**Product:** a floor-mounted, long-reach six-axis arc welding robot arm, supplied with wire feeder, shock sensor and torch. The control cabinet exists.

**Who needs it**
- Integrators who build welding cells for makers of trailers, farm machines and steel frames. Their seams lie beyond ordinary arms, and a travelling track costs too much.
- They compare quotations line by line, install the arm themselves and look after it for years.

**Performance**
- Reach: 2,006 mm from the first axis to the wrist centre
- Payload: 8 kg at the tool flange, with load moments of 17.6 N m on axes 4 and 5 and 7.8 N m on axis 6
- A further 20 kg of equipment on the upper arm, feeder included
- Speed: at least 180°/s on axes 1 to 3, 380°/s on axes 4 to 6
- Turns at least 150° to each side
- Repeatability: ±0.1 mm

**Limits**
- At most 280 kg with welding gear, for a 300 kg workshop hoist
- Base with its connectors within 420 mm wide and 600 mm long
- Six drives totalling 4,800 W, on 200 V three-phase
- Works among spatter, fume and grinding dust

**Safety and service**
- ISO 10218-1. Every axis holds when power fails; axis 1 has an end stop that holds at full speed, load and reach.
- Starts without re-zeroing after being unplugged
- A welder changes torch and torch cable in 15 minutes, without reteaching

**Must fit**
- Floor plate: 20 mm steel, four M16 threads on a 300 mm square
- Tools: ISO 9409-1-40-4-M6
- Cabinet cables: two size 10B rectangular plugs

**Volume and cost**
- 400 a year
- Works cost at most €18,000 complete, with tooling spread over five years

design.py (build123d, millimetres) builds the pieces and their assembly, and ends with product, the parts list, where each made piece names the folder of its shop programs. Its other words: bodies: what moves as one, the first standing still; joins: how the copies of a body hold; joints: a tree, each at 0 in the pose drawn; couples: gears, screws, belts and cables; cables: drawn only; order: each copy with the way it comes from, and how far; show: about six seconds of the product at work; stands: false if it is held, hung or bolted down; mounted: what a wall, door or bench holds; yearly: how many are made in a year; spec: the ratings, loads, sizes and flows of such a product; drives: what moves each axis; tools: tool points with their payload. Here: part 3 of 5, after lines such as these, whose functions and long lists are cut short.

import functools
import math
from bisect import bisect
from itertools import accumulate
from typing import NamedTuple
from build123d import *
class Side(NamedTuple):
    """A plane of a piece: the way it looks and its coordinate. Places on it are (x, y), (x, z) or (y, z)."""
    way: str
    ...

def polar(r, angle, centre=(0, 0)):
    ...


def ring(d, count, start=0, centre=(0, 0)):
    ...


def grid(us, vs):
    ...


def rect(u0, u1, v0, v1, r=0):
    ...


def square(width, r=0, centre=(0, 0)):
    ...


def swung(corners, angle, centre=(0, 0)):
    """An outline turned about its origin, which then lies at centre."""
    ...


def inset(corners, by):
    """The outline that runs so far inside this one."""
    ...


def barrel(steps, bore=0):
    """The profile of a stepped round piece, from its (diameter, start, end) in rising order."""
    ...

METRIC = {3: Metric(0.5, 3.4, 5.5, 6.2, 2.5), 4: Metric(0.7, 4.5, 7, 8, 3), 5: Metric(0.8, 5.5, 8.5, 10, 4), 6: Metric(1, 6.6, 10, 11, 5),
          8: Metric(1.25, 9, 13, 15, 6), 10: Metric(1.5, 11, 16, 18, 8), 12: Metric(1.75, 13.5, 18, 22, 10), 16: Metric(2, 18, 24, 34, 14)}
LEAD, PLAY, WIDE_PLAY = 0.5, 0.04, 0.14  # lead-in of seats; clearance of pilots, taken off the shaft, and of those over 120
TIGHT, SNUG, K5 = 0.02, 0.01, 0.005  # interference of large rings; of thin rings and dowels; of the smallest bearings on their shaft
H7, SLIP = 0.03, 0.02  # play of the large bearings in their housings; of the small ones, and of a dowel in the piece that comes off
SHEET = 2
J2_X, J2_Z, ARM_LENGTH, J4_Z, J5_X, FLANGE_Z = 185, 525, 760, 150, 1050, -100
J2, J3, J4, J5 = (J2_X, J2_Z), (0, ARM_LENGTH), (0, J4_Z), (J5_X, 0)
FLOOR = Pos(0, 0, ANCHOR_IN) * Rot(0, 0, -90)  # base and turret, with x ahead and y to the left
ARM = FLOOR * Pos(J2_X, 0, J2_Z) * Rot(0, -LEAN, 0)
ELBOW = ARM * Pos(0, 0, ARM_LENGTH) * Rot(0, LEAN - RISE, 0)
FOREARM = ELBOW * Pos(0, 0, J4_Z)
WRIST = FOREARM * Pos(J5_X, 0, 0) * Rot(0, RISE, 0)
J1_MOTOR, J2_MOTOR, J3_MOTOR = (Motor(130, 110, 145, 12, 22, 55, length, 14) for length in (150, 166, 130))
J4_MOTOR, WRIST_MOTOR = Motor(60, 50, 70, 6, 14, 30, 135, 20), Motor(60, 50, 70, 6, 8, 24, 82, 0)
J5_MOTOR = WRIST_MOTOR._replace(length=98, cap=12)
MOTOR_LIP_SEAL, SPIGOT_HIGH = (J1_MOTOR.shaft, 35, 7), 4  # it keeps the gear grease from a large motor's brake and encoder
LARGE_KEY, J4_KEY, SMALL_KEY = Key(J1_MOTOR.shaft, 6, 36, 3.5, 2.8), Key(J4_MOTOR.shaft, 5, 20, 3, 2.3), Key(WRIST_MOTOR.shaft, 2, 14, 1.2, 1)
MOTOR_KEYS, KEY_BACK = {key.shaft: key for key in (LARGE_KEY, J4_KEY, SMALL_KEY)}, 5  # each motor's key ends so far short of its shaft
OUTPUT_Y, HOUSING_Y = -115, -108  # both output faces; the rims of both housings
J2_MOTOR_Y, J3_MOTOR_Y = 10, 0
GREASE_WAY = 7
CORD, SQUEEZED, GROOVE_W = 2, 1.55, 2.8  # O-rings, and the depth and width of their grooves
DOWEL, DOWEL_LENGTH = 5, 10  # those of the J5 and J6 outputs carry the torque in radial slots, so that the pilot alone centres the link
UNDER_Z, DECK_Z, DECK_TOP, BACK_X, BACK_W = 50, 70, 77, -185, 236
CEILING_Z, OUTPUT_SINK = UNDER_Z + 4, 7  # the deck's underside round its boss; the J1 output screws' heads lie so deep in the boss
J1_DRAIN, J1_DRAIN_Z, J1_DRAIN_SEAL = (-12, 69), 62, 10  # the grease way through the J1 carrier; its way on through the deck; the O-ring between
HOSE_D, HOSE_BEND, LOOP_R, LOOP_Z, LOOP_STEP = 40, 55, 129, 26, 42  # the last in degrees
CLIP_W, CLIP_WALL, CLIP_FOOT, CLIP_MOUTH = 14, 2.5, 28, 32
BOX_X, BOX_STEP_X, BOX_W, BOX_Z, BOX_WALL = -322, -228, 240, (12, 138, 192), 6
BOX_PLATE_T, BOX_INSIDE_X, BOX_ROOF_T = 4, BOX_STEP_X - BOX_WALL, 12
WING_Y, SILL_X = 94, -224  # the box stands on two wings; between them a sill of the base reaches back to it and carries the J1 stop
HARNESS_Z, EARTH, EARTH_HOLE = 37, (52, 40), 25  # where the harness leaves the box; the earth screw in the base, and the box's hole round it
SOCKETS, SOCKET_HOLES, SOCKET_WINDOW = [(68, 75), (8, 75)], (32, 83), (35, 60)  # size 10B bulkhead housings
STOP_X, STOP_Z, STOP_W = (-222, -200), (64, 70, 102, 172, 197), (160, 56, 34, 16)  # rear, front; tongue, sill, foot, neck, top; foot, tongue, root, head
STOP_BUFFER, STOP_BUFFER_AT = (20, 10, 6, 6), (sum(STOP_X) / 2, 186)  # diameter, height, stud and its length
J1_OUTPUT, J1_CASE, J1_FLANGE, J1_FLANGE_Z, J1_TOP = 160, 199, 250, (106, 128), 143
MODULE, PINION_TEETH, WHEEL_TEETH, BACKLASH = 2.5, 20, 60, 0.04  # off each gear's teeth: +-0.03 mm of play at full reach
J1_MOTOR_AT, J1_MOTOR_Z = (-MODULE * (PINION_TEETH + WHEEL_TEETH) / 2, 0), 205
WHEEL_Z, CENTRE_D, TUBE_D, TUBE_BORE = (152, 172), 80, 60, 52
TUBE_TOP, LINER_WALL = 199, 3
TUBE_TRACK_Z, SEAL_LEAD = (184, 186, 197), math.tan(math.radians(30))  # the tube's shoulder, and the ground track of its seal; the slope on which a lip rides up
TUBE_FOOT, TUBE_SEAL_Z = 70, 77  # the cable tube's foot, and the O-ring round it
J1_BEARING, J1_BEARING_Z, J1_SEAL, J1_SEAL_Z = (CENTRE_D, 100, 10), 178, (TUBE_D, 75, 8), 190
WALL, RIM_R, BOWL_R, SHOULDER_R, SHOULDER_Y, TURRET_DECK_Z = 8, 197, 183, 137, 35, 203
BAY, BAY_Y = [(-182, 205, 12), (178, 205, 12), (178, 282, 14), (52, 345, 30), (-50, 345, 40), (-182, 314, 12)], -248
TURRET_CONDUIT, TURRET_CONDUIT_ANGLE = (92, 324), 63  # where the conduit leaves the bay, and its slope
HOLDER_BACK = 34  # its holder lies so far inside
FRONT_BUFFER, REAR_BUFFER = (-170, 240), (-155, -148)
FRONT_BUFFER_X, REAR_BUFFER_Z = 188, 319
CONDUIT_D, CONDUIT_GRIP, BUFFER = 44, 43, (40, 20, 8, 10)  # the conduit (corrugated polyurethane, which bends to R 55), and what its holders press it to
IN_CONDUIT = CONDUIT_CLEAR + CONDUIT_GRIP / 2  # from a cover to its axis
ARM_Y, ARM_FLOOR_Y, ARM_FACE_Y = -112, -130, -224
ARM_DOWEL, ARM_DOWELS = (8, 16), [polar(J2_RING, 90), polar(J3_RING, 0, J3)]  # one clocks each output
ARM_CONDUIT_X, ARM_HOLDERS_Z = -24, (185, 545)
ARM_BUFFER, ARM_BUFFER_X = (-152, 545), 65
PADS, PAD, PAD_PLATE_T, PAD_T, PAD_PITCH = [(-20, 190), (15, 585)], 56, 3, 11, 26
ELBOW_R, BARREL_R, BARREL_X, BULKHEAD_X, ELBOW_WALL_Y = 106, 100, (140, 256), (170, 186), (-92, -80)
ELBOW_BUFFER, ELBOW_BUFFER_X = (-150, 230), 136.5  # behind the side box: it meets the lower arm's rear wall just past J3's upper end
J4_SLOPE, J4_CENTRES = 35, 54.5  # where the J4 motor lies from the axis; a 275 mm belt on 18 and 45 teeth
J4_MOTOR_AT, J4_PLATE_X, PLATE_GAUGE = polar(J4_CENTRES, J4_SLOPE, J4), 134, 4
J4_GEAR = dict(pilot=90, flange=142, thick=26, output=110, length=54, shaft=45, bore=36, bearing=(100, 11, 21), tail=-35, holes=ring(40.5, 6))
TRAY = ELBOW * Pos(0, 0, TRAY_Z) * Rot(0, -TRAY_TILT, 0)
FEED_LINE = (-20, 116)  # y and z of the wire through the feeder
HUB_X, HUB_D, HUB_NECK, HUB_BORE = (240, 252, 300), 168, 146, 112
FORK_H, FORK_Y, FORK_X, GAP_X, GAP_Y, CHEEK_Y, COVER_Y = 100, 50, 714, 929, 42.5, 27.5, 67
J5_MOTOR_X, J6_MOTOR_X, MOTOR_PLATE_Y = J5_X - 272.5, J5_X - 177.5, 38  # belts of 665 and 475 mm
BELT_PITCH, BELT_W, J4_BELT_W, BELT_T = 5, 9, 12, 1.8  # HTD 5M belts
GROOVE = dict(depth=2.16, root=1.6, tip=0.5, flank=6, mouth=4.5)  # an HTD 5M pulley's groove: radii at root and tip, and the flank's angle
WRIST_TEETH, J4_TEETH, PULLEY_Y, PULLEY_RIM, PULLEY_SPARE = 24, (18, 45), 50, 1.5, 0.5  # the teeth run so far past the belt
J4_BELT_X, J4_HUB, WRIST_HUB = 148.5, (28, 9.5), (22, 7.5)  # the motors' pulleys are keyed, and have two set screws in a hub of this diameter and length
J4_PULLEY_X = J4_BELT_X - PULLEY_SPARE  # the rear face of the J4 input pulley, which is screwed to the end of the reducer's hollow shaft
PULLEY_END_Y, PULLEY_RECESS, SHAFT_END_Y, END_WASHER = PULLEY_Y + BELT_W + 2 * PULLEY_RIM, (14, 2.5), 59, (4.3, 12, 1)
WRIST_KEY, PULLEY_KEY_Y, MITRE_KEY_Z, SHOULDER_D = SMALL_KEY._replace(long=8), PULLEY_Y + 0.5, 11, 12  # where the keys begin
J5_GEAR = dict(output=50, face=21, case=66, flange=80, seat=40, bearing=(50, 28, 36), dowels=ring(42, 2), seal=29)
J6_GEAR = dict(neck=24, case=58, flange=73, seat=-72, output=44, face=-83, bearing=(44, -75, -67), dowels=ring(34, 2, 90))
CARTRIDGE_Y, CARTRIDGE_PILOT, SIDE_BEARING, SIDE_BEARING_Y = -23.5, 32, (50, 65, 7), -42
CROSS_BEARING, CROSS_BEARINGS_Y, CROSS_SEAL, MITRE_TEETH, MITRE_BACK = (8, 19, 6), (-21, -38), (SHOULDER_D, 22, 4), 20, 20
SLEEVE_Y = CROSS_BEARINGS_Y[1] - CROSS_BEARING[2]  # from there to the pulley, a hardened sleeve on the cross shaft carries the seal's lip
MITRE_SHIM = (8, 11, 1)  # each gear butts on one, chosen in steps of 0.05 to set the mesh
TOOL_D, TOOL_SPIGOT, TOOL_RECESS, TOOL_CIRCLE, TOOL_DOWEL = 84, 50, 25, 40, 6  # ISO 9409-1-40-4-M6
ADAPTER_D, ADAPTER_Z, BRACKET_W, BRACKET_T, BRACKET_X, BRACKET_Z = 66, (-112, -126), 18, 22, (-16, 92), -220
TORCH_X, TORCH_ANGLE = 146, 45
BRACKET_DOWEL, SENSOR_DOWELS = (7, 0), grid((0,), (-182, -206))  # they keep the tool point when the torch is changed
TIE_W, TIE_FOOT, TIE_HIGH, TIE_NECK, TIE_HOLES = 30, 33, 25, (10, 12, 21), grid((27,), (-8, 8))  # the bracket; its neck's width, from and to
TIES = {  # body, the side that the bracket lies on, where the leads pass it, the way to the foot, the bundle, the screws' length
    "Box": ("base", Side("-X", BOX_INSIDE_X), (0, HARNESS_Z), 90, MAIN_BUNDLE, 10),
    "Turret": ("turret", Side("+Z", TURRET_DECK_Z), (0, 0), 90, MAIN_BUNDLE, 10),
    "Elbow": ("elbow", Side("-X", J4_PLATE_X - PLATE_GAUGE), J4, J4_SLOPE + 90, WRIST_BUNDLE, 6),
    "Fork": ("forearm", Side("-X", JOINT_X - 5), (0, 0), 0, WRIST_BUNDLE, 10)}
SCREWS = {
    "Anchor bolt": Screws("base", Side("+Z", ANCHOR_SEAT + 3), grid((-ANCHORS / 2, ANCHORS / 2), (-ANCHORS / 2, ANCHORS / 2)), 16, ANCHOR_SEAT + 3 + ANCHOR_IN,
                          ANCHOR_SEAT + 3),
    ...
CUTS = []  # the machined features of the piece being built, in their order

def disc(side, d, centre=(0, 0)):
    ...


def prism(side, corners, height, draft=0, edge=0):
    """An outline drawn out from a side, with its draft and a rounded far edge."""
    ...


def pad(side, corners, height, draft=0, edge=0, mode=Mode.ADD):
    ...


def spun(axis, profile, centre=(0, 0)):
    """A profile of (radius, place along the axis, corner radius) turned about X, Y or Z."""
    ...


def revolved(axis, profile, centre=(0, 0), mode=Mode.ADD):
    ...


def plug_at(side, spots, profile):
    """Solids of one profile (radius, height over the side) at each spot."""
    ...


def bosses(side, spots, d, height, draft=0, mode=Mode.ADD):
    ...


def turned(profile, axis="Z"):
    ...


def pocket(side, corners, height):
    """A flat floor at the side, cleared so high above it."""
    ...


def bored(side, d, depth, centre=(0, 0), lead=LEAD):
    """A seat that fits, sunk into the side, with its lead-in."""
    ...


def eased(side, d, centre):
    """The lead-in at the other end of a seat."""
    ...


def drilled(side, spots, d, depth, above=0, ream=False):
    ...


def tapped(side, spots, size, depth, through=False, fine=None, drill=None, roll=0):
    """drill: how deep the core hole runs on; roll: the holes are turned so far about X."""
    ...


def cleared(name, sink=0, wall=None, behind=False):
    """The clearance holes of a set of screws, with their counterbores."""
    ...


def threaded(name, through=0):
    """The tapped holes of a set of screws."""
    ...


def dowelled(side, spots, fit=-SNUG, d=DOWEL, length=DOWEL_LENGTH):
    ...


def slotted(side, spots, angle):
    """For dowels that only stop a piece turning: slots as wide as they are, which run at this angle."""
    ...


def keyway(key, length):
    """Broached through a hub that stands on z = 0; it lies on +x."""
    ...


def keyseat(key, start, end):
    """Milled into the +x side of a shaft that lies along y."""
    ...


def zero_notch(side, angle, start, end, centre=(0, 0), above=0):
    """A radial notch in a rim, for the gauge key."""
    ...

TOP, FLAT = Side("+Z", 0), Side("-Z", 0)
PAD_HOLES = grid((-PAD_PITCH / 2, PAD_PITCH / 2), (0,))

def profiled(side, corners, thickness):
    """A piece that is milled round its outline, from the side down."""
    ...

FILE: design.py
def make_stop_block():
    (rear, front), (low, sill, shelf, neck, top), (foot, tongue, root, head) = STOP_X, STOP_Z, STOP_W
    side = [(foot / 2, low, 1), (foot / 2, shelf, 2), (root / 2, shelf, 11), (head / 2, neck, 40), (head / 2, top, 1)]
    with BuildPart() as block:
        profiled(Side("+X", front), side + [(-y, z, r) for y, z, r in side[::-1]], front - rear)
        for hand in (-1, 1):
            pocket(Side("-Z", sill), rect(rear - 12, front + 12, hand * (tongue - PLAY) / 2, hand * (foot / 2 + 12), 9), sill - low)
        cleared("Stop block screw", behind=True)
        tapped(Side("+Y", head / 2), [STOP_BUFFER_AT], STOP_BUFFER[2], head, through=True)
    return block.part


HOLDER, HOLDER_MOUTH = (70, 54, 18), 36  # across, high, thick; the cover's inside is y = 0


def make_conduit_holder():  # the conduit snaps in through the mouth, whose lips hold it off the cover
    (wide, high, thick), r = HOLDER, HOLDER_MOUTH / 2
    top, seat = Side("+Z", thick / 2), (0, IN_CONDUIT)
    with BuildPart() as holder:
        profiled(top, [(-wide / 2, 0, 1), (-r, 0, 3), (-r, IN_CONDUIT + r, r - 0.01), (r, IN_CONDUIT + r, r - 0.01), (r, 0, 3), (wide / 2, 0, 1),
                       (wide / 2, high, 14), (-wide / 2, high, 14)], thick)
        bored(top, CONDUIT_GRIP, thick + 0.5, seat)
        eased(top.up(-thick).back, CONDUIT_GRIP, seat)
        tapped(Side("-Y", 0), grid((-29, 29), (0,)), 5, 12)
    return holder.part


def make_arm_pad():
    with BuildPart() as buffer:
        pad(TOP, square(PAD, 14), PAD_T, 3, 2)
        bosses(TOP, PAD_HOLES, 12, PAD_T, mode=Mode.SUBTRACT)
    return buffer.part


def make_torch_bracket():
    (start, end), (top, under) = BRACKET_X, ADAPTER_Z
    outline = [(start, top), (end, top, 8), (end, BRACKET_Z, 3), (end - BRACKET_T, BRACKET_Z, 8), (end - BRACKET_T, under, 10), (start, under, 1)]
    with BuildPart() as bracket:
        profiled(Side("+Y", BRACKET_W / 2), outline, BRACKET_W)
        cleared("Bracket screw", behind=True)
        cleared("Sensor screw", sink=BRACKET_T - SCREWS["Sensor screw"].grip)
        drilled(Side("+Y", BRACKET_W / 2), [(end - 12, z) for _, z in SENSOR_DOWELS], 5, BRACKET_W + 0.5)
        dowelled(Side("+X", end), SENSOR_DOWELS[:1], SLIP)
        slotted(Side("+X", end), SENSOR_DOWELS[1:], 90)
        dowelled(Side("+Z", top), [BRACKET_DOWEL])
    return bracket.part


# ---------------------------------------------------------------- turned pieces

def chamfered(profile, by=LEAD):
    """A turned profile with each of its outer corners broken."""
    hand = math.copysign(1, sum(a[0] * b[1] - a[1] * b[0] for a, b in zip(profile, [*profile[1:], profile[0]])))
    out = []
    for before, tip, after in zip([profile[-1], *profile], profile, [*profile[1:], profile[0]]):
        a, b = (Vector(*tip) - Vector(*before)).normalized(), (Vector(*after) - Vector(*tip)).normalized()
        if tip[0] and hand * a.cross(b).Z > 0.9:
            out += [(tip[0] - a.X * by, tip[1] - a.Y * by), (tip[0] + b.X * by, tip[1] + b.Y * by)]
        else:
            out.append(tip)
    return out


TUBE_TRACK = [(TUBE_D / 2 + 0.5, TUBE_TRACK_Z[0]), *((TUBE_D / 2, z) for z in TUBE_TRACK_Z[1:]), (TUBE_D / 2 - SEAL_LEAD * (TUBE_TOP - TUBE_TRACK_Z[2]), TUBE_TOP)]


def make_j1_cable_tube():
    foot = barrel([(98, UNDER_Z - 5, UNDER_Z), (TUBE_FOOT - PLAY, UNDER_Z, TUBE_SEAL_Z + 7)], TUBE_BORE)[:-1]
    with BuildPart() as tube:
        turned(chamfered([*foot, (TUBE_TRACK[0][0], TUBE_SEAL_Z + 7), *TUBE_TRACK, (TUBE_BORE / 2, TUBE_TOP)], 1))
        cleared("Cable tube screw")
    return tube.part


def make_j1_liner():  # it keeps the leads off the steel, at both mouths too
    r, low, top = TUBE_BORE / 2, UNDER_Z - 5 - LINER_WALL, TUBE_TOP + LINER_WALL
    bore, seat = r - LINER_WALL, TUBE_TOP - 20
    with BuildPart() as liner:
        turned([(bore + 2, low), (r - 0.15 - LEAD, low), (r - 0.15, low + LEAD), (r - 0.15, seat - 1), (r + 0.05, seat), (r + 0.05, TUBE_TOP), (r + LINER_WALL, TUBE_TOP),
                (r + LINER_WALL, top - LEAD), (r + LINER_WALL - LEAD, top), (bore + 2, top), (bore + 0.6, top - 1.5), (bore, top - 4), (bore, low + 4), (bore + 0.6, low + 1.5)])
    return liner.part


def involute(module, teeth, backlash):
    """The outline of a spur gear with a tooth on +x."""
    pitch = module * teeth / 2
    base, tip, root = pitch * math.cos(math.radians(20)), pitch + module, pitch - 1.25 * module
    roll = lambda r: math.tan(a := math.acos(min(base / r, 1))) - a
    half = lambda r: math.degrees((math.pi * module / 2 - backlash) / (2 * pitch) + roll(pitch) - roll(r))
    low = max(base, root + 0.3 * module)
    flank = [(r, half(r)) for r in (low + (tip - low) * (k / 4) ** 1.4 for k in range(5))]
    heel, edges = half(low) + math.degrees(0.15 * module / root), []
    for k in range(teeth):
        at = lambda r, angle: Vector(*polar(r, 360 * k / teeth + angle))
        edges += [Edge.make_line(at(root, -heel), at(low, -half(low))), Edge.make_spline([at(r, -a) for r, a in flank]),
                  Edge.make_three_point_arc(at(tip, -half(tip)), at(tip, 0), at(tip, half(tip))), Edge.make_spline([at(r, a) for r, a in flank[::-1]]),
                  Edge.make_line(at(low, half(low)), at(root, heel)),
                  Edge.make_three_point_arc(at(root, heel), at(root, 180 / teeth), at(root, 360 / teeth - heel))]
    return Face(Wire(edges))


def hobbed(teeth, start, end):
    CUTS.append(dict(kind="hob", teeth=teeth, start=start, end=end))
    gaps = disc(TOP, MODULE * (teeth + 4)) - involute(MODULE, teeth, BACKLASH)
    extrude(gaps.moved(Pos(0, 0, start)), end - start, dir=(0, 0, 1), mode=Mode.SUBTRACT)


def make_j1_wheel():
    (low, high), tip, web = WHEEL_Z, MODULE * (WHEEL_TEETH + 2) / 2, SCREWS["Wheel screw"].side.at
    with BuildPart() as wheel:
        turned(chamfered([(CENTRE_D / 2, low), (tip, low), (tip, high), (tip - 14, high), (tip - 14, web + 2), (tip - 16, web), (CENTRE_D / 2, web)]))
        cleared("Wheel screw")
        hobbed(WHEEL_TEETH, *WHEEL_Z)
    return wheel.part


PINION_HUB, PINION_Z, PINION_SCREW_Z = 42, (8, 32, 54), 20  # along the motor's shaft


def make_j1_pinion():
    start, face, end = PINION_Z
    with BuildPart() as pinion:
        turned(chamfered(barrel([(PINION_HUB, start, face), (MODULE * (PINION_TEETH + 2), face, end)], J1_MOTOR.shaft)))
        hobbed(PINION_TEETH, face, end)
        keyway(LARGE_KEY, end)
        tapped(Side("+X", PINION_HUB / 2), [(0, PINION_SCREW_Z)], 5, 8, through=True)
    return pinion.part


def pulley_d(teeth):
    return BELT_PITCH * teeth / math.pi - 1.14  # over the teeth of a 5M pulley


def groove(teeth):
    """The outline of the groove on +x: a round root, flared flanks and rounded tips."""
    r, flank = pulley_d(teeth) / 2, math.radians(GROOVE["flank"])
    root, land, foot = r - GROOVE["depth"], math.sqrt(r * r - GROOVE["mouth"] ** 2 / 4), GROOVE["root"] * math.tan(math.pi / 4 - flank / 2)
    half = [(root, foot + 0.001, GROOVE["root"]), (land, foot + (land - root) * math.tan(flank), GROOVE["tip"]), (land, 3.5, 0), (r + 4, 3.5, 0)]
    return half[::-1] + [(x, -y, radius) for x, y, radius in half]


def pulley(teeth, bores, hub=(0, 0)):
    """A 5M pulley with one flange: hub, flange and teeth along z. bores: the (diameter, start, end) of each step inside."""
    d, start, end = pulley_d(teeth), hub[1], bores[-1][2]
    rim = start + PULLEY_RIM
    outside = barrel([(hub[0], 0, start)] * bool(start) + [(round(d + 5), start, rim), (d, rim, end)])
    turned(chamfered(outside[1:-1] + barrel(bores)[-2:0:-1], 0.3))
    for half in (0, 1, 2):  # every third groove at a time
        add([prism(Side("+Z", rim), swung(groove(teeth), 360 * k / teeth), end - rim) for k in range(half, teeth, 3)], mode=Mode.SUBTRACT)
    CUTS.append(dict(kind="grooves", side=Side("+Z", rim), teeth=teeth, corners=groove(teeth), height=end - rim))


def motor_pulley(teeth, belt, key, hub):
    """One of its set screws bears on the key, the other on the shaft."""
    length = hub[1] + PULLEY_RIM + belt + PULLEY_SPARE
    pulley(teeth, [(key.shaft, 0, length)], hub)
    keyway(key, length)
    for way in ("+X", "+Y"):
        tapped(Side(way, hub[0] / 2), [(0, hub[1] / 2)], 4, (hub[0] - key.shaft) / 2 + 0.6, through=True)


def make_wrist_motor_pulley():
    with BuildPart() as wheel:
        motor_pulley(WRIST_TEETH, BELT_W, SMALL_KEY, WRIST_HUB)
    return wheel.part


def make_wrist_pulley():
    (recess, floor), length = PULLEY_RECESS, PULLEY_END_Y - PULLEY_Y
    with BuildPart() as wheel:
        pulley(WRIST_TEETH, [(recess, 0, floor), (WRIST_KEY.shaft, floor, length)])
        keyway(WRIST_KEY, length)
    return wheel.part


def make_j4_motor_pulley():
    with BuildPart() as wheel:
        motor_pulley(J4_TEETH[0], J4_BELT_W, J4_KEY, J4_HUB)
    return wheel.part


J4_PULLEY_W = PULLEY_RIM + J4_BELT_W + PULLEY_SPARE


def make_j4_input_pulley():
    lip = SCREWS["J4 pulley screw"].grip
    with BuildPart() as wheel:
        pulley(J4_TEETH[1], [(J4_GEAR["shaft"] + SLIP, 0, J4_PULLEY_W - lip), (J4_GEAR["bore"] - 2, J4_PULLEY_W - lip, J4_PULLEY_W)])
        drilled(Side("+Z", J4_PULLEY_W), J4_GEAR["holes"], METRIC[3].clear, lip + 0.5)
    return wheel.part


GUIDE_D, GUIDE_BORE, GUIDE_START, GUIDE_TAPER = 32, 27, J4_PLATE_X - PLATE_GAUGE + 1, 1.2


def make_j4_hub():
    face, floor, end = HUB_X
    outline = [(GUIDE_D / 2, face), (J4_GEAR["output"] / 2, face), (J4_GEAR["output"] / 2, face - 3), (HUB_NECK / 2, face - 3), (HUB_NECK / 2, end - 18),
               (HUB_D / 2 - WIDE_PLAY / 2, end - 18), (HUB_D / 2 - WIDE_PLAY / 2, end), (HUB_BORE / 2, end), (HUB_BORE / 2, floor), (GUIDE_D / 2, floor)]
    with BuildPart() as hub:
        turned(chamfered(outline, 0.8), "X")
        cleared("Hub screw")
        threaded("Guide screw", through=floor - face)
        threaded("Collar screw", through=18)
    return hub.part


def guide_bore():
    return spun("X", [(0, GUIDE_START), (GUIDE_BORE / 2 - GUIDE_TAPER, GUIDE_START), (GUIDE_BORE / 2, HUB_X[1] + 3), (0, HUB_X[1] + 3)])


def make_j4_cable_guide():
    seat, r = HUB_X[1], GUIDE_D / 2 - 0.2
    with BuildPart() as guide:
        revolved("X", [(0, GUIDE_START), (r - GUIDE_TAPER, GUIDE_START, 1), (r, seat), (32.9, seat), (33, seat + 3), (0, seat + 3)])
        add(guide_bore(), mode=Mode.SUBTRACT)
        bosses(Side("+X", seat), SCREWS["Guide screw"].spots, METRIC[4].clear, 3, mode=Mode.SUBTRACT)
    return guide.part


def make_cross_cartridge():
    nose, end, land = -MITRE_BACK - 0.5, 0.5 - FORK_Y, CROSS_BEARING[1] / 2 - 1.5
    journal, seat, seal = (SIDE_BEARING[0] + SNUG) / 2, (CROSS_BEARING[1] + SLIP) / 2, CROSS_SEAL[1] / 2
    outline = [(seal, end), (journal, end), (journal, SIDE_BEARING_Y), (27, SIDE_BEARING_Y), (27, CARTRIDGE_Y), (CARTRIDGE_PILOT / 2 - PLAY / 2, CARTRIDGE_Y),
               (CARTRIDGE_PILOT / 2 - PLAY / 2, nose), (seat, nose), (seat, SLEEVE_Y), (land, SLEEVE_Y), (land, end + CROSS_SEAL[2]), (seal, end + CROSS_SEAL[2])]
    with BuildPart() as cartridge:
        turned(chamfered(outline, 0.3), "Y")
        cleared("Cartridge screw", sink=SCREWS["Cartridge screw"].side.at - end)
    return cartridge.part


def make_cross_shaft():
    d, collar = CROSS_BEARING[0] + K5, (CROSS_BEARINGS_Y[1], CROSS_BEARINGS_Y[0] - CROSS_BEARING[2])
    with BuildPart() as shaft:
        turned(chamfered(barrel([(d, -SHAFT_END_Y, collar[0]), (11, *collar), (d, collar[1], -8)]), 0.3), "Y")
        keyseat(WRIST_KEY, -SHAFT_END_Y - WRIST_KEY.w, -PULLEY_KEY_Y)
        keyseat(WRIST_KEY, -MITRE_KEY_Z - WRIST_KEY.long, -MITRE_KEY_Z)
        threaded("J6 pulley screw")
    return shaft.part


SLEEVE_BORE, SLEEVE_LONG, SLEEVE_LEAD = CROSS_BEARING[0] - SNUG, PULLEY_Y + SLEEVE_Y, 1
SLEEVE_TRACK = [(CROSS_SEAL[0] / 2 - SEAL_LEAD * drop, z)
                for drop, z in ((SLEEVE_LEAD, 0), (0, SLEEVE_LEAD), (0, SLEEVE_LONG - SLEEVE_LEAD), (SLEEVE_LEAD, SLEEVE_LONG))]


def make_seal_sleeve():  # alike at both ends
    with BuildPart() as sleeve:
        turned(chamfered([(SLEEVE_BORE / 2, 0), *SLEEVE_TRACK, (SLEEVE_BORE / 2, SLEEVE_LONG)], 0.3))
    return sleeve.part


def make_tool_flange():
    face, front, pilot = J6_GEAR["face"], Side("-Z", FLANGE_Z), J6_GEAR["output"] / 2
    outline = [(0, face - 6), (TOOL_RECESS / 2, face - 6), (TOOL_RECESS / 2, FLANGE_Z), (TOOL_SPIGOT / 2 - PLAY / 2, FLANGE_Z),
               (TOOL_SPIGOT / 2 - PLAY / 2, FLANGE_Z + 3), (TOOL_D / 2, FLANGE_Z + 3),
               (TOOL_D / 2, face), (pilot + 3, face), (pilot + 3, face + 2), (pilot, face + 2), (pilot, face), (0, face)]
    with BuildPart() as flange:
        turned(chamfered(outline))
        cleared("Flange screw")
        threaded("Adapter screw")
        drilled(front, [(-TOOL_CIRCLE / 2, 0)], TOOL_DOWEL, 7, ream=True)
        slotted(Side("+Z", face), J6_GEAR["dowels"], 90)
        zero_notch(Side("+Z", face), 180, TOOL_D / 2 - 11, TOOL_D / 2 + 5)
    return flange.part


def make_torch_adapter():
    step, under = ADAPTER_Z
    outline = [(0, under), (ADAPTER_D / 2, under), (ADAPTER_D / 2, FLANGE_Z + 2), (TOOL_SPIGOT / 2, FLANGE_Z + 2), (TOOL_SPIGOT / 2, FLANGE_Z), (0, FLANGE_Z)]
    with BuildPart() as adapter:
        turned(chamfered(outline))
        pocket(Side("-Z", step), rect(-45, 45, -BRACKET_W / 2 - PLAY, BRACKET_W / 2 + PLAY, 6), step - under)
        cleared("Adapter screw")
        threaded("Bracket screw", through=FLANGE_Z - step)
        dowelled(Side("-Z", step), [BRACKET_DOWEL])
        drilled(Side("+Z", FLANGE_Z), [(-TOOL_CIRCLE / 2, 0)], TOOL_DOWEL + SLIP, 7, ream=True)
    return adapter.part


# ---------------------------------------------------------------- bought parts

def threads(side, spots, size, depth, male=False, pitch=None):
    return [{"male": male, "d": size, "pitch": pitch or METRIC[size].pitch, "from": list(side.spot(*s)), "to": list(side.spot(*s, -depth))} for s in spots]


def holes(side, spots, d, depth):
    bosses(side.back, spots, d, depth, mode=Mode.SUBTRACT)


def groove_for(side, bore, centre=(0, 0)):
    """The groove of an O-ring of that bore."""
    add(plug_at(side, [centre], rect(bore / 2 - 0.2, bore / 2 - 0.2 + GROOVE_W, -SQUEEZED, 0)), mode=Mode.SUBTRACT)


def groove_round(d, z, inward):
    """The groove of an O-ring that seals on that diameter."""
    revolved("Z", rect(d / 2 - SQUEEZED * inward, d / 2 + SQUEEZED * (not inward), z - GROOVE_W / 2, z + GROOVE_W / 2), mode=Mode.SUBTRACT)


def main_bearing(d, start, end, outer):
    """A reducer's main bearing, as a collar on its output that runs in a groove of its case."""
    gap = 0.05 * outer
    revolved("Z", rect(d / 2 - 1, d / 2 + 5 + gap, start - gap, end + gap), mode=Mode.SUBTRACT if outer else Mode.ADD)  # its rollers are left off


def hex_socket(z, key, depth):
    pad(Side("-Z", z), ring(key / math.cos(math.pi / 6), 6), depth, mode=Mode.SUBTRACT)


@functools.cache
def make_screw(kind, size, length):
    m, tip = METRIC[size], min(0.12 * size, 0.6)
    shank = [(0, -length), (size / 2 - tip, -length), (size / 2, tip - length), (size / 2, 0)]
    with BuildPart() as screw:
        if kind == "ISO4762":
            revolved("Z", [*shank, (m.head / 2, 0), (m.head / 2, 0.9 * size), (0.45 * m.head, size), (0, size)])
            hex_socket(size, m.key, 0.55 * size)
        elif kind == "ISO7380":
            revolved("Z", [*shank, (0.95 * size, 0), (0.95 * size, 0.09 * size), (0.76 * size, 0.36 * size, 0.7 * size), (0.38 * size, 0.55 * size),
                           (0, 0.55 * size)])
            hex_socket(0.55 * size, 0.6 * size, 0.33 * size)
        elif kind == "ISO4017":
            revolved("Z", [*shank, (0, 0)])
            pad(TOP, ring(m.head / math.cos(math.pi / 6), 6), 2 * size / 3)
        elif kind == "ISO10642":
            revolved("Z", [*shank[:3], (size / 2, -0.62 * size), (1.12 * size, 0), (0, 0)])
            hex_socket(0, 2 * size / 3, 0.4 * size)
        else:
            revolved("Z", [*shank, (0, 0)])
            hex_socket(0, size / 2, 0.45 * size)
    return screw.part


def make_ring(bore, outside, width):
    """A washer, a standoff or a dowel."""
    with BuildPart() as part:
        revolved("Z", barrel([(outside, 0, width)], bore))
    return part.part


def make_race(bearing, outer):
    bore, outside, width = bearing
    split = bore + 0.32 * (outside - bore)
    with BuildPart() as race:
        revolved("Z", chamfered(barrel([(outside, 0, width)], split + 0.1) if outer else barrel([(split, 0, width)], bore), 0.3))
    return race.part


def make_nut():
    with BuildPart() as nut:
        pad(TOP, ring(10 / math.cos(math.pi / 6), 6), 5.2)
        revolved("Z", [(0, 5.2), (4.7, 5.2), (4, 7), (0, 7)])  # nylon insert
        holes(TOP.up(7), [(0, 0)], 6, 7)
    return nut.part


LUG_BARREL = (8.6, 11)  # how far from the screw, and how high


def make_earth_lug():
    off, high = LUG_BARREL
    with BuildPart() as lug:
        pad(TOP, rect(-5.5, off, -5.5, 5.5, 5), 1)
        bosses(TOP, [(off, 0)], 6, high)
        holes(TOP.up(1), [(0, 0)], 6.4, 1)
    return lug.part


def make_cable_tie(bundle):
    """Drawn tight round the leads and the neck of a tie bracket."""
    (thick, wide), (neck, low, high), band = bundle, TIE_NECK, 7.6
    side = TOP.up((low + high - band) / 2)
    loop = [(SHEET, -neck / 2), (SHEET, neck / 2), (-0.2 * thick, wide, 0.5 * thick), (-2 * thick, wide, 0.9 * thick), (-2 * thick, -wide, 0.9 * thick),
            (-0.2 * thick, -wide, 0.5 * thick)]
    with BuildPart() as tie:
        pad(side, inset(loop, -1.5), band)
        pad(side, rect(SHEET + 1, SHEET + 7, -4.5, 4.5, 1), band)
        pad(side, loop, band, mode=Mode.SUBTRACT)
    return tie.part


def make_hose_clip():
    """The hose runs along x, and snaps in from below."""
    side, foot, seat = Side("+X", -CLIP_W / 2), CEILING_Z - LOOP_Z, UNDER_Z - LOOP_Z
    with BuildPart() as clip:
        bosses(side, [(0, 0)], HOSE_D + 2 * CLIP_WALL, CLIP_W)
        pad(side, rect(-CLIP_FOOT / 2, CLIP_FOOT / 2, 0, foot, 1), CLIP_W)
        holes(side.back, [(0, 0)], HOSE_D, CLIP_W)
        pad(side, rect(-CLIP_MOUTH / 2, CLIP_MOUTH / 2, -HOSE_D, 0), CLIP_W, mode=Mode.SUBTRACT)
        revolved("Z", barrel([(METRIC[5].sink, 0, seat), (METRIC[5].clear, seat, foot)]), mode=Mode.SUBTRACT)
    return clip.part


def make_o_ring(bore, cord=CORD):
    with BuildPart() as seal:
        Torus(bore / 2 + cord / 2, cord / 2)
    return seal.part


def make_lip_seal(size):
    """Its open side, at z = 0, faces the grease."""
    bore, outside, width = size[0] / 2, size[1] / 2, size[2]
    wall = (outside - bore) / 4
    with BuildPart() as seal:
        revolved("Z", [(outside, 0), (outside, width), (bore + wall / 2, width), (bore - 0.15 * wall, wall), (bore + wall / 2, 0.5), (bore + 1.3 * wall, 0.5),
                       (bore + 1.3 * wall, width - wall), (outside - wall, width - wall), (outside - wall, 0)])
    return seal.part


@functools.cache
def make_key(key):
    """As it lies in the +x side of its shaft, from z = 0."""
    with BuildPart() as part:
        pad(Side("+X", key.top - key.w), rect(-key.w / 2, key.w / 2, 0, key.long, key.w / 2 - 0.001), key.w)
    return part.part


def motor_key(motor):
    key = MOTOR_KEYS[motor.shaft]
    return Pos(0, 0, motor.out - KEY_BACK - key.long) * make_key(key)


MOTOR_SEAL, PLUG_D, PLUG_LENGTH, SMALL_PLUG = 114, (13, 17), 20, (12, 9, 10)
TONGUES = {True: ((5.6, 3), (5, 5)), False: ((3.5, 3), (2.5, 4.5))}  # large and small; encoder and power: neither nose enters the other's socket


def sockets(motor):
    """The side that a motor's encoder and power sockets lie in, and their places."""
    if motor.frame > 100:
        return Side("+X", 22), [(57, 11 - motor.length), (57, 29 - motor.length)]
    return Side("-X", -12), [(35, z + motor.cap - motor.length) for z in (36, 51)]


def rotor_steps(motor):
    """The shaft's tail in the encoder, the brake's disc, the shaft, the drum of magnets and the shaft again."""
    tail, brake, drum = (round(k * motor.length) for k in (-0.92, -0.68, -0.56))
    return [(motor.shaft, tail, brake), (round(0.55 * motor.frame), brake, brake + 3), (motor.shaft, brake + 3, drum),
            (round(0.45 * motor.frame), drum, -motor.flange - 8), (motor.shaft, -motor.flange - 8, motor.out)]


def make_stator(motor):
    """Housing with brake, encoder and sockets; the flange's face is z = 0."""
    frame, big, corner = motor.frame / 2, motor.frame > 100, motor.holes / 2 / math.sqrt(2)
    relief, cap = corner - (11 if big else 5.5), motor.cap
    waist = [p for turn in range(4) for p in swung([(frame, -relief, 2), (frame, relief, 2), (relief, relief, 8 if big else 3)], 90 * turn)]
    side, spots = sockets(motor)
    with BuildPart() as stator:
        pad(FLAT, square(motor.frame, 14 if big else 5), motor.flange)
        pad(FLAT.up(motor.flange), waist, motor.length - motor.flange - cap)
        revolved("Z", chamfered(barrel([(motor.spigot - PLAY, -1, SPIGOT_HIGH if big else 3)])))
        if big:
            revolved("Z", [(0, -motor.length), (50, -motor.length, 6), (53, cap - motor.length), (0, cap - motor.length)])
            pad(Side("+Z", -motor.length), rect(side.at - 4, 70, 48, 70), 40, mode=Mode.SUBTRACT)
            pad(Side("+Z", 1 - motor.length), rect(-22, side.at, 40, 67, 3), 39)
            groove_for(TOP, MOTOR_SEAL)
            holes(TOP.up(SPIGOT_HIGH), [(0, 0)], *MOTOR_LIP_SEAL[1:])
        else:
            revolved("Z", barrel([(44, -motor.length, 1 + cap - motor.length)]))
            pad(Side("+Z", 28 + cap - motor.length), rect(side.at, 12, 28, 41, 1), 31)
        holes(TOP, ring(motor.holes, 4, 45), METRIC[8 if big else 4].clear, motor.flange)
        revolved("Z", barrel([(d + 0.1 + (d > motor.shaft), a - 0.1, b + 0.1) for d, a, b in rotor_steps(motor)]), mode=Mode.SUBTRACT)
        add([prism(side.back, tongue(big, k), 6).moved(Pos(0, *s)) for k, s in enumerate(spots)], mode=Mode.SUBTRACT)
    return stator.part


def tongue(big, k):
    """The keyed outline of the nose of an encoder (k = 0) or power (k = 1) plug."""
    w, h = TONGUES[big][k]
    return [(-w, -h, 1), (w, -h, 1), (w, h - 2), (w - 2, h), (-w, h, 1)]


def make_plug(big, k):
    """Its nose lies in the socket; the lead leaves along +x on the large motors and -x on the small."""
    face = Side("+X" if big else "-X", 0)
    with BuildPart() as plug:
        pad(face.back, inset(tongue(big, k), -TIGHT / 2), 5.5)
        if big:
            revolved("X", [(0, 0), (PLUG_D[k] / 2, 0), (PLUG_D[k] / 2, PLUG_LENGTH - 6), (PLUG_D[k] / 2 - 2, PLUG_LENGTH), (0, PLUG_LENGTH)])
        else:
            pad(face, rect(-SMALL_PLUG[1] / 2, SMALL_PLUG[1] / 2, -SMALL_PLUG[0] / 2, SMALL_PLUG[0] / 2, 1), SMALL_PLUG[2])
    return plug.part


def make_rotor(motor):
    with BuildPart() as rotor:
        revolved("Z", chamfered(barrel(rotor_steps(motor)), 0.4))
        add(motor_key(motor), mode=Mode.SUBTRACT)
        if motor.frame > 100:
            holes(TOP.up(motor.out), [(0, 0)], 6, 18)
    return rotor.part


INPUT_D, INPUT_SEAT = 40, 70


def make_input_gear():
    """The reducer's input shaft, keyed on the motor."""
    with BuildPart() as gear:  # the teeth at its tip are left off
        revolved("Z", chamfered([(J2_MOTOR.shaft / 2, 8), (INPUT_D / 2, 8), (INPUT_D / 2, INPUT_SEAT), (12, INPUT_SEAT), (12, 102), (5.5, 102),
                                 (5.5, INPUT_SEAT), (3.3, INPUT_SEAT), (3.3, J2_MOTOR.out), (J2_MOTOR.shaft / 2, J2_MOTOR.out)]))
        keyway(LARGE_KEY, J2_MOTOR.out - KEY_BACK + 2)
    return gear.part


def about(name, centre=(0, 0)):
    return [(u - centre[0], v - centre[1]) for u, v in SCREWS[name].spots]


CASE_SEAL = 8  # so far behind its flange a case has its O-ring


def make_cycloid_case(gear, name, centre):
    with BuildPart() as case:
        revolved("Z", chamfered(barrel([(gear.case - WIDE_PLAY, -gear.length, -gear.far), (gear.flange, -gear.far, -gear.near), (gear.case, -gear.near, -10)],
                                       gear.output + 0.1), 1))
        main_bearing(gear.output, 4 - gear.far, -4 - gear.near, True)
        groove_round(gear.case, -gear.far - CASE_SEAL, True)
        holes(TOP.up(-gear.near), about(name, centre), METRIC[SCREWS[name].size].clear, gear.far - gear.near)
    return case.part


def make_cycloid_carrier(gear, name, centre, seal, grease, dowel):
    with BuildPart() as carrier:
        revolved("Z", chamfered([(13, 0), (gear.output / 2 - WIDE_PLAY / 2, 0), (gear.output / 2 - WIDE_PLAY / 2, 2 - gear.length),
                                 (INPUT_D / 2 + 1, 2 - gear.length), (INPUT_D / 2 + 1, -40), (13, -40)], 0.8))
        main_bearing(gear.output, 4 - gear.far, -4 - gear.near, False)
        holes(TOP, about(name, centre), 10, 20)
        holes(TOP, [(dowel[0] - centre[0], dowel[1] - centre[1])], ARM_DOWEL[0], ARM_DOWEL[1] / 2)
        holes(TOP, [polar(grease, -70)], GREASE_WAY, gear.length)
        groove_for(TOP, seal)
    return carrier.part


J1_CASE_SEAL, J2_SEAL, J3_SEAL = 206, 110, 70  # each lies between the grease and the screws


def make_j1_carrier():
    with BuildPart() as carrier:
        revolved("Z", chamfered([(35.5, DECK_Z), (J1_OUTPUT / 2 - WIDE_PLAY / 2, DECK_Z), (J1_OUTPUT / 2 - WIDE_PLAY / 2, J1_TOP - 2),
                                 (CENTRE_D / 2 + 0.05, J1_TOP - 2), (CENTRE_D / 2 + 0.05, 109.9), (35.5, 109.9)], 0.8))
        main_bearing(J1_OUTPUT, *J1_FLANGE_Z, False)
        holes(Side("-Z", DECK_Z), SCREWS["J1 output screw"].spots, 12, 25)
        groove_round(TUBE_FOOT, TUBE_SEAL_Z, False)
        holes(Side("-Z", DECK_Z), [J1_DRAIN], GREASE_WAY, J1_TOP - DECK_Z)
        groove_for(Side("-Z", DECK_Z), J1_DRAIN_SEAL, J1_DRAIN)
    return carrier.part


def make_j1_case():
    low, high = J1_FLANGE_Z
    with BuildPart() as case:
        revolved("Z", chamfered(barrel([(J1_CASE, DECK_TOP + 5, low), (J1_FLANGE, low, high), (J1_CASE - WIDE_PLAY, high, J1_TOP)], J1_OUTPUT + 0.1), 1))
        main_bearing(J1_OUTPUT, low, high, True)
        holes(Side("+Z", high), SCREWS["J1 case screw"].spots, METRIC[10].clear, high - low)
        groove_for(Side("+Z", high), J1_CASE_SEAL)
    return case.part


def make_j1_centre_gear():
    with BuildPart() as gear:
        revolved("Z", chamfered(barrel([(CENTRE_D, 110, J1_TOP), (112, J1_TOP, WHEEL_Z[0]), (CENTRE_D + TIGHT, WHEEL_Z[0], J1_BEARING_Z + J1_BEARING[2])], 66)))
        holes(Side("+Z", WHEEL_Z[0]), SCREWS["Wheel screw"].spots, 5, WHEEL_Z[0] - J1_TOP)
    return gear.part


def make_j4_case():
    g = J4_GEAR
    with BuildPart() as case:
        revolved("Z", chamfered([(g["shaft"] / 2 + 0.05, -12), (g["pilot"] / 2 - PLAY / 2, -12), (g["pilot"] / 2 - PLAY / 2, 0), (g["flange"] / 2, 0),
                                 (g["flange"] / 2, g["thick"]), (50.05, g["thick"]), (50.05, 6), (g["shaft"] / 2 + 0.05, 6)]))
        main_bearing(*g["bearing"], True)
        holes(TOP.up(g["thick"]), about("J4 case screw", J4), METRIC[5].clear, g["thick"])
    return case.part


def make_j4_output():
    g = J4_GEAR
    with BuildPart() as output:
        revolved("Z", chamfered([(28, 6.1), (50, 6.1), (50, g["thick"] + 0.5), (g["output"] / 2 - PLAY / 2, g["thick"] + 0.5),
                                 (g["output"] / 2 - PLAY / 2, g["length"]), (g["shaft"] / 2 + 0.05, g["length"]), (g["shaft"] / 2 + 0.05, 30), (28, 30)]))
        main_bearing(*g["bearing"], False)
        holes(TOP.up(g["length"]), SCREWS["Hub screw"].spots, 5, 12)
    return output.part


def make_j4_wave_generator():
    g = J4_GEAR
    with BuildPart() as wave:
        revolved("Z", chamfered(barrel([(g["shaft"], g["tail"], 6.1), (55, 6.1, 29.9), (g["shaft"], 29.9, g["length"] - 2)], g["bore"]), 0.3))
        holes(Side("-Z", g["tail"]), g["holes"], 3, 6)
    return wave.part


def make_j5_case():
    g = J5_GEAR
    with BuildPart() as case:
        revolved("Z", chamfered([(g["output"] / 2 + 0.05, g["face"] + 3), (g["case"] / 2 - PLAY / 2, g["face"] + 3), (g["case"] / 2 - PLAY / 2, g["seat"]),
                                 (g["flange"] / 2, g["seat"]), (g["flange"] / 2, g["seat"] + 6),
                                 (14, g["seat"] + 6), (14, FORK_Y - 1), (SHOULDER_D / 2 + 0.05, FORK_Y - 1), (SHOULDER_D / 2 + 0.05, g["seat"] + 2),
                                 (g["output"] / 2 + 0.05, g["seat"] + 2)], 0.4))
        main_bearing(*g["bearing"], True)
        holes(TOP.up(g["seat"] + 6), about("J5 case screw", J5), METRIC[3].clear, 6)
    return case.part


def make_j5_output():
    g = J5_GEAR
    with BuildPart() as output:
        revolved("Z", chamfered([(0, g["face"]), (g["output"] / 2 - PLAY / 2, g["face"]), (g["output"] / 2 - PLAY / 2, g["seat"] + 1.9), (17, g["seat"] + 1.9),
                                 (17, g["face"] + 11), (0, g["face"] + 11)], 0.4))
        main_bearing(*g["bearing"], False)
        holes(Side("-Z", g["face"]), SCREWS["J5 output screw"].spots, 4, 9)
        groove_for(Side("-Z", g["face"]), g["seal"])
        holes(Side("-Z", g["face"]), g["dowels"], DOWEL + SLIP, DOWEL_LENGTH / 2)
    return output.part


def make_j5_wave_generator():
    with BuildPart() as wave:
        revolved("Z", chamfered(barrel([(33.5, J5_GEAR["face"] + 11.1, J5_GEAR["seat"] + 1.9),
                                        (SHOULDER_D, J5_GEAR["seat"] + 1.9, PULLEY_Y), (WRIST_KEY.shaft, PULLEY_Y, SHAFT_END_Y)]), 0.3))
        add(Pos(0, 0, PULLEY_KEY_Y) * make_key(WRIST_KEY._replace(long=2 * WRIST_KEY.long)), mode=Mode.SUBTRACT)
        holes(TOP.up(SHAFT_END_Y), [(0, 0)], 4, 10)
    return wave.part


J6_SHOULDER_Z, J6_NECK_Z = -MITRE_BACK - MITRE_SHIM[2], -MITRE_BACK - 5

def make_j6_case():
    g = J6_GEAR
    with BuildPart() as case:
        revolved("Z", chamfered([(4.05, J6_NECK_Z), (g["neck"] / 2, J6_NECK_Z), (g["neck"] / 2, g["seat"] + 13.5),
                                 (g["case"] / 2 - PLAY / 2, g["seat"] + 13.5), (g["case"] / 2 - PLAY / 2, g["seat"]),
                                 (g["flange"] / 2, g["seat"]), (g["flange"] / 2, g["seat"] - 6), (g["output"] / 2 + 0.05, g["seat"] - 6),
                                 (g["output"] / 2 + 0.05, g["seat"] + 10), (4.05, g["seat"] + 10)], 0.4))
        main_bearing(*g["bearing"], True)
        holes(TOP.up(g["seat"]), SCREWS["J6 case screw"].spots, METRIC[3].clear, 6)
    return case.part


def make_j6_output():
    g = J6_GEAR
    with BuildPart() as output:
        revolved("Z", chamfered([(0, g["face"]), (g["output"] / 2 - PLAY / 2, g["face"]), (g["output"] / 2 - PLAY / 2, g["seat"] + 9.9), (16, g["seat"] + 9.9),
                                 (16, g["face"] + 10), (0, g["face"] + 10)], 0.4))
        main_bearing(*g["bearing"], False)
        holes(Side("-Z", g["face"]), SCREWS["Flange screw"].spots, 3, 8)
        holes(Side("-Z", g["face"]), g["dowels"], DOWEL + SLIP, DOWEL_LENGTH / 2)
    return output.part


def make_j6_wave_generator():
    with BuildPart() as wave:
        revolved("Z", chamfered(barrel([(31.5, J6_GEAR["face"] + 10.1, J6_GEAR["seat"] + 9.9), (CROSS_BEARING[0], J6_GEAR["seat"] + 9.9, J6_NECK_Z + 0.5),
                                        (MITRE_SHIM[1], J6_NECK_Z + 0.5, J6_SHOULDER_Z), (CROSS_BEARING[0], J6_SHOULDER_Z, -8)]), 0.3))
        add(Pos(0, 0, -MITRE_KEY_Z - WRIST_KEY.long) * make_key(WRIST_KEY), mode=Mode.SUBTRACT)
    return wave.part


def make_mitre_gear():
    """Module 1; the apex is the origin and the hub lies along +z, with its keyway and set screw on +x."""
    cone = MITRE_TEETH / 2 * math.sqrt(2)
    roll = lambda r: math.tan(a := math.acos(min(cone * math.cos(math.radians(20)) / r, 1))) - a
    half = lambda r: math.degrees((math.pi / 2 - 0.12) / (2 * cone) + roll(cone) - roll(r)) * math.sqrt(2)
    flank = [(math.tan(math.pi / 4 + math.atan(rise / cone)), half(cone + rise)) for rise in (-1.25, -0.6, 0, 0.55, 1.1)]
    star = [polar(r, 360 * k / MITRE_TEETH + way * a) for k in range(MITRE_TEETH) for way in (-1, 1) for r, a in flank[::-way]]
    with BuildPart() as gear:
        add(Solid.make_loft([Wire.make_polygon([(u * z, v * z, z) for u, v in star]) for z in (5.5, 12)], ruled=True))
        revolved("Z", [(0, 7.4), (6.1, 7.4), (7.25, 6.3), (10.7, 9.3), (8.2, 11.8), (0, 11.8)], mode=Mode.INTERSECT)
        revolved("Z", barrel([(16, 10.5, MITRE_BACK)]))
        holes(TOP.up(MITRE_BACK), [(0, 0)], CROSS_BEARING[0], MITRE_BACK)
        keyway(WRIST_KEY, MITRE_BACK)
        holes(Side("+X", 8), [(0, MITRE_BACK - 4)], 4, 5.5)
    return gear.part


def make_belt(teeth, centres, width=BELT_W):
    """The back of a toothed belt round two pulleys, the first at the origin and the second on +x."""
    def loop(over):  # its teeth are left off
        a, b = (pulley_d(n) / 2 + over for n in teeth)
        t = 90 - math.degrees(math.asin((a - b) / centres))
        p, q = [Vector(*polar(a, v)) for v in (t, 180, -t)], [Vector(*polar(b, v, (centres, 0))) for v in (-t, 0, t)]
        return Wire([Edge.make_three_point_arc(*p), Edge.make_line(p[2], q[0]), Edge.make_three_point_arc(*q), Edge.make_line(q[2], p[0])])
    with BuildPart() as belt:
        extrude(Face(loop(BELT_T), [loop(0)]), width, dir=(0, 0, 1))
    return belt.part


def make_eye_bolt():
    with BuildPart() as eye:  # DIN 580 M12
        revolved("Z", [(0, -20.5), (5.4, -20.5), (6, -19.9), (6, 0), (15, 0), (15, 4), (9, 10), (0, 10)])
        with Locations(Pos(0, 0, 26) * Rot(90, 0, 0)):
            Torus(21, 5.5)
    return eye.part


def make_buffer(d, high, stud, length):
    with BuildPart() as buffer:
        revolved("Z", [(0, -length), (stud / 2 - 0.6, -length), (stud / 2, 0.6 - length), (stud / 2, 0), (d / 2, 0), (d / 2, high, 0.15 * high), (0, high)])
    return buffer.part


def make_grommet():
    with BuildPart() as grommet:
        revolved("Z", barrel([(29, -WALL - 2, -WALL), (24, -WALL, 0), (30, 0, 3)], 19))
    return grommet.part


def make_gland():
    with BuildPart() as gland:
        revolved("Z", [(0, -8), (6, -8), (6, 5.5), (8.35, 5.5), (8.35, 17, 3), (6, 22), (0, 22)])
        pad(TOP, ring(17.3, 6), 3.5)
        holes(TOP.up(22), [(0, 0)], 6.5, 30)
    return gland.part


def make_port_cap():
    with BuildPart() as cap:
        revolved("Z", [(0, -8), (7.4, -8), (8, -7.4), (8, 0), (10, 0), (10, 12, 3), (0, 12)])
        hex_socket(12, 8, 5)
    return cap.part


POWER_CONTACTS = (grid((-10, 0, 10), (-20, -4, 12)), 4), (grid((-12, -4, 4, 12), (-13, 3, 19)), 2)
SIGNAL_CONTACTS = ((grid(range(-10, 11, 4), range(-21, 22, 7)), 2),)


def make_socket(*contacts):
    """Size 10B bulkhead housing with its insert and two locking pins; contacts as (places, diameter)."""
    with BuildPart() as socket:
        pad(TOP, rect(-21.5, 21.5, -46.5, 46.5, 4), 5)
        pad(TOP, rect(-21.5, 21.5, -36.5, 36.5, 4), 29)
        pad(TOP.up(29), rect(-17, 17, -32, 32, 2), -12, mode=Mode.SUBTRACT)
        pad(FLAT, rect(-16.5, 16.5, -28.5, 28.5, 3), 16)
        for spots, d in contacts:
            holes(TOP.up(17), spots, d, 6)
        holes(TOP.up(5), grid((-SOCKET_HOLES[0] / 2, SOCKET_HOLES[0] / 2), (-SOCKET_HOLES[1] / 2, SOCKET_HOLES[1] / 2)), METRIC[4].clear, 5)
        bosses(Side("+X", -25), grid((-20, 20), (20,)), 5, 50)
    return socket.part


def make_round_socket():
    with BuildPart() as socket:
        revolved("Z", [(0, -14), (10, -14), (10, 0), (14, 0), (14, 4), (11.5, 4), (11.5, 22), (9, 22), (9, 10), (0, 10)])
    return socket.part


def make_socket_nut():
    with BuildPart() as nut:
        pad(TOP, ring(27, 6), 4)
        holes(TOP.up(4), [(0, 0)], 20, 4)
    return nut.part


FEEDER_X, FEEDER_Y, FEEDER_H, FEED_MOTOR, FEED_SLOPE = (-55, 142), (-60, -36, 12), 178, (18, 98), 14


def make_feeder_frame():
    (rear, front), (cover, wall, back), (y, z) = FEEDER_X, FEEDER_Y, FEED_LINE
    with BuildPart() as frame:
        pad(TOP, rect(rear, front, cover + 12, back + 16, 4), 30)  # insulating foot
        pad(Side("+Y", wall), rect(rear, front, 10, FEEDER_H, 6), back - wall)
        revolved("X", barrel([(22, rear - 52, rear - 30), (16, rear - 30, rear + 1)], 3), (y, z))  # wire inlet
        add(plug_at(TOP.up(FEEDER_H), grid((rear + 24, front - 24), (y,)), [(0, 0), (12, 0), (11, 28, 3), (0, 28)]))  # pressure knobs
        holes(FLAT, SCREWS["Feeder screw"].spots, 6, 16)
    return frame.part


def make_feeder_cover():
    with BuildPart() as cover:
        pad(Side("-Y", FEEDER_Y[1]), rect(*FEEDER_X, 40, FEEDER_H, 8), FEEDER_Y[1] - FEEDER_Y[0], 2, 5)
        for x in (FEEDER_X[0] + 25, FEEDER_X[1] - 25):  # hinges
            pad(Side("-Y", FEEDER_Y[0] + 4), rect(x - 13, x + 13, 32, 56, 2), 5.5)
            bosses(Side("+X", x - 14), [(FEEDER_Y[0] - 2, 43)], 6, 28)
    return cover.part


def make_feeder_gearbox():
    with BuildPart() as case:
        revolved("Y", [(0, FEEDER_Y[2]), (46, FEEDER_Y[2]), (46, 84, 4), (0, 84)], FEED_MOTOR)
        pad(Side("+Y", FEEDER_Y[2]), swung(rect(-20, 50, 0, 66, 6), FEED_SLOPE, FEED_MOTOR), 70)
        bosses(Side("+Y", 83), ring(72, 4, 45 + FEED_SLOPE, FEED_MOTOR), 7, 3.5)  # the heads of its cover's screws
    return case.part


def make_feeder_motor():
    with BuildPart() as motor:
        revolved("X", [(0, 50), (30, 50), (30, 135), (35, 135), (35, 195, 12), (0, 195)], (49, 34))
    return motor.part


def make_feeder_outlet():
    with BuildPart() as outlet:
        revolved("X", barrel([(30, FEEDER_X[1], FEEDER_X[1] + 10), (22, FEEDER_X[1] + 10, FEEDER_X[1] + 30)]), FEED_LINE)
    return outlet.part


VALVE_AT, VALVE_BODY, VALVE_COIL = (FEEDER_X[1] - 16, FEEDER_Y[2] + 32), (32, 22), (30, 58)  # on the side of the foot; width and top of each


def make_gas_valve():
    with BuildPart() as valve:
        pad(TOP, square(VALVE_BODY[0], 2, VALVE_AT), VALVE_BODY[1])
        revolved("X", barrel([(12, VALVE_AT[0] - 26, VALVE_AT[0] + 26)]), (VALVE_AT[1], VALVE_BODY[1] / 2))  # hose tails
    return valve.part


def make_gas_valve_coil():
    with BuildPart() as coil:
        revolved("Z", [(0, VALVE_BODY[1]), (VALVE_COIL[0] / 2, VALVE_BODY[1]), (VALVE_COIL[0] / 2, VALVE_COIL[1], 2), (0, VALVE_COIL[1])], VALVE_AT)
    return coil.part


SLEEVE_X = (FEEDER_X[1] + 30, 330)


def make_cable_sleeve():
    start, end = SLEEVE_X
    with BuildPart() as sleeve:
        revolved("X", [(0, start), (17, start, 3), (17, start + 16), (23, start + 26, 8), (22, end - 40, 30), (17, end, 3), (0, end)], FEED_LINE)
    return sleeve.part


SENSOR_Z, NECK_D, NECK_BEND, NECK_R, NOZZLE = (-160, -213, -283, -322), 16, -384, 90, (86, 112, 184)


def make_shock_sensor():
    top, end = SENSOR_Z[:2]
    with BuildPart() as sensor:
        revolved("Z", [(0, end), (29, end), (29, top, 2), (0, top)], (TORCH_X, 0))
        pad(Side("+X", BRACKET_X[1]), rect(-18, 18, end + 1, top - 2, 3), TORCH_X - BRACKET_X[1] - 10)
        holes(Side("-X", BRACKET_X[1]), SCREWS["Sensor screw"].spots, 6, 14)
        holes(Side("-X", BRACKET_X[1]), SENSOR_DOWELS, DOWEL, DOWEL_LENGTH / 2)
    return sensor.part


def make_sensor_boot():
    top, end = SENSOR_Z[1:3]
    with BuildPart() as boot:
        revolved("Z", [(0, end), (27, end, 3), (31, end + 18, 4), (27, end + 32, 3), (31, end + 40, 3), (31, top, 2), (0, top)], (TORCH_X, 0))
    return boot.part


def make_torch_nut():
    with BuildPart() as nut:
        pad(Side("-Z", SENSOR_Z[2]), [(*p, 2) for p in ring(41, 6, 0, (TORCH_X, 0))], SENSOR_Z[2] - SENSOR_Z[3], edge=1)
    return nut.part


def make_torch_inlet():
    top = SENSOR_Z[0]
    with BuildPart() as inlet:
        revolved("Z", chamfered(barrel([(30, top, top + 14), (23, top + 14, top + 76), (27, top + 76, top + 90)]), 1), (TORCH_X, 0))
    return inlet.part


NOZZLE_AT = Pos(TORCH_X, 0, NECK_BEND) * Rot(0, 180 + TORCH_ANGLE, 0)  # z runs down the nozzle


def make_torch_neck():
    with BuildPart() as neck:
        with BuildLine():
            FilletPolyline((TORCH_X, 0, SENSOR_Z[3]), (TORCH_X, 0, NECK_BEND), (NOZZLE_AT * Pos(0, 0, NOZZLE[0])).position, radius=NECK_R)
        with BuildSketch(Plane((TORCH_X, 0, SENSOR_Z[3]))):
            Circle(NECK_D / 2)
        sweep()
    return neck.part


def make_nozzle_holder():
    with BuildPart() as holder:
        revolved("Z", chamfered(barrel([(22, NOZZLE[0], NOZZLE[1])]), 1))
    return holder.part


def make_nozzle():
    _, start, end = NOZZLE
    with BuildPart() as nozzle:
        revolved("Z", [(0, start), (10, start), (10, end - 26), (8, end), (6.5, end), (8, end - 26), (8, start + 12), (3, start + 12), (3, end - 4),
                       (0, end - 2)])
    return nozzle.part


# ---------------------------------------------------------------- places

WHEEL_AT = FLOOR * Rot(0, 0, 180 / WHEEL_TEETH)  # a gap faces the pinion's tooth
FRAMES = {"base": FLOOR, "turret": FLOOR, "J1 centre gear": WHEEL_AT, "lower arm": ARM, "elbow": ELBOW, "tray": TRAY, "forearm": FOREARM, "wrist": WRIST,
          "flange": WRIST, "J4 input": FOREARM, "J5 input": FOREARM, "cross shaft": WRIST}
MOTORS = {  # each motor, its body, and where its flange lies, with z along the shaft
    "J1": (J1_MOTOR, "turret", FLOOR * Side("-Z", J1_MOTOR_Z).seat(*J1_MOTOR_AT)),
    "J2": (J2_MOTOR, "turret", FLOOR * Side("-Y", J2_MOTOR_Y).seat(*J2) * Rot(0, 0, 180)),
    "J3": (J3_MOTOR, "elbow", ELBOW * Side("-Y", J3_MOTOR_Y).seat() * Rot(0, 0, 90)),
    "J4": (J4_MOTOR, "elbow", ELBOW * Side("+X", J4_PLATE_X - PLATE_GAUGE).seat(*J4_MOTOR_AT) * Rot(0, 0, J4_SLOPE)),
    "J5": (J5_MOTOR, "forearm", FOREARM * Side("+Y", MOTOR_PLATE_Y).seat(J5_MOTOR_X)),
    "J6": (WRIST_MOTOR, "forearm", FOREARM * Side("-Y", -MOTOR_PLATE_Y).seat(J6_MOTOR_X))}
M1, M2, M3, M4, M5, M6 = (m[2] for m in MOTORS.values())
SHOULDER_GEAR, ELBOW_GEAR = FLOOR * Side("-Y", OUTPUT_Y).seat(*J2), ELBOW * Side("-Y", OUTPUT_Y).seat()
ROLL_GEAR, PITCH_GEAR, CROSS_AXIS = FOREARM * Side("+X", BULKHEAD_X[1]).seat(), FOREARM * Side("+Y", 0).seat(*J5), WRIST * Side("-Y", 0).seat()
FLIP = Rot(180, 0, 0)
PINION_AT = M1
J4_PULLEYS = (M4 * Pos(0, 0, J4_BELT_X - PULLEY_RIM - J4_HUB[1] - J4_PLATE_X + PLATE_GAUGE), ROLL_GEAR * Pos(0, 0, J4_PULLEY_X + J4_PULLEY_W - BULKHEAD_X[1]) * FLIP)
MOTOR_PULLEYS = [at * Pos(0, 0, PULLEY_Y - WRIST_HUB[1] - MOTOR_PLATE_Y) for at in (M5, M6)]
WRIST_SHAFTS = (PITCH_GEAR, CROSS_AXIS)
WRIST_PULLEYS = [at * Pos(0, 0, PULLEY_END_Y) * FLIP for at in WRIST_SHAFTS]
J6_INPUT_TURN = Rot(0, 0, 180 / MITRE_TEETH)  # a tooth in a gap
MITRES = (CROSS_AXIS, WRIST * J6_INPUT_TURN * FLIP)
WRIST_KEYS = [*(at * Pos(0, 0, PULLEY_KEY_Y) for at in WRIST_SHAFTS), *(at * Pos(0, 0, MITRE_KEY_Z) for at in MITRES)]
SET_SCREWS = [at * Side(way, r + 6).seat(0, hub[1] / 2) for at, key, hub in ((J4_PULLEYS[0], J4_KEY, J4_HUB), *((p, SMALL_KEY, WRIST_HUB) for p in MOTOR_PULLEYS))
              for way, r in (("+X", key.top), ("+Y", key.shaft / 2))]
MITRE_SCREWS = [at * Side("+X", WRIST_KEY.top + 4).seat(0, MITRE_BACK - 4) for at in MITRES]
PINION_SCREW = PINION_AT * Side("+X", LARGE_KEY.top + 6).seat(0, PINION_SCREW_Z)
HOLDERS = [FLOOR * Pos(TURRET_CONDUIT[0], BAY_Y, TURRET_CONDUIT[1]) * Rot(0, 90 - TURRET_CONDUIT_ANGLE, 0) * Pos(0, 0, -HOLDER_BACK),
           *(ARM * Pos(ARM_CONDUIT_X, ARM_FACE_Y, z) for z in ARM_HOLDERS_Z)]
BUFFERS = [FLOOR * Side("+X", FRONT_BUFFER_X).seat(*FRONT_BUFFER), FLOOR * Side("+Z", REAR_BUFFER_Z).seat(*REAR_BUFFER),
           ARM * Side("+X", ARM_BUFFER_X).seat(*ARM_BUFFER), ELBOW * Side("-X", ELBOW_BUFFER_X).seat(*ELBOW_BUFFER)]
PLATE_OUT, PLATE_IN = Side("-X", BOX_X - BOX_PLATE_T), Side("+X", BOX_X - BOX_PLATE_T)
TIE_SEATS = [FRAMES[body] * Location(Plane(side.spot(*polar(bundle[0], angle, centre)), x_dir=side.spot(*polar(1, angle)) - side.spot(), z_dir=side.normal))
             for body, side, centre, angle, bundle, _ in TIES.values()]
EARTH_SEAT = FLOOR * Side("-X", SILL_X).seat(*EARTH)
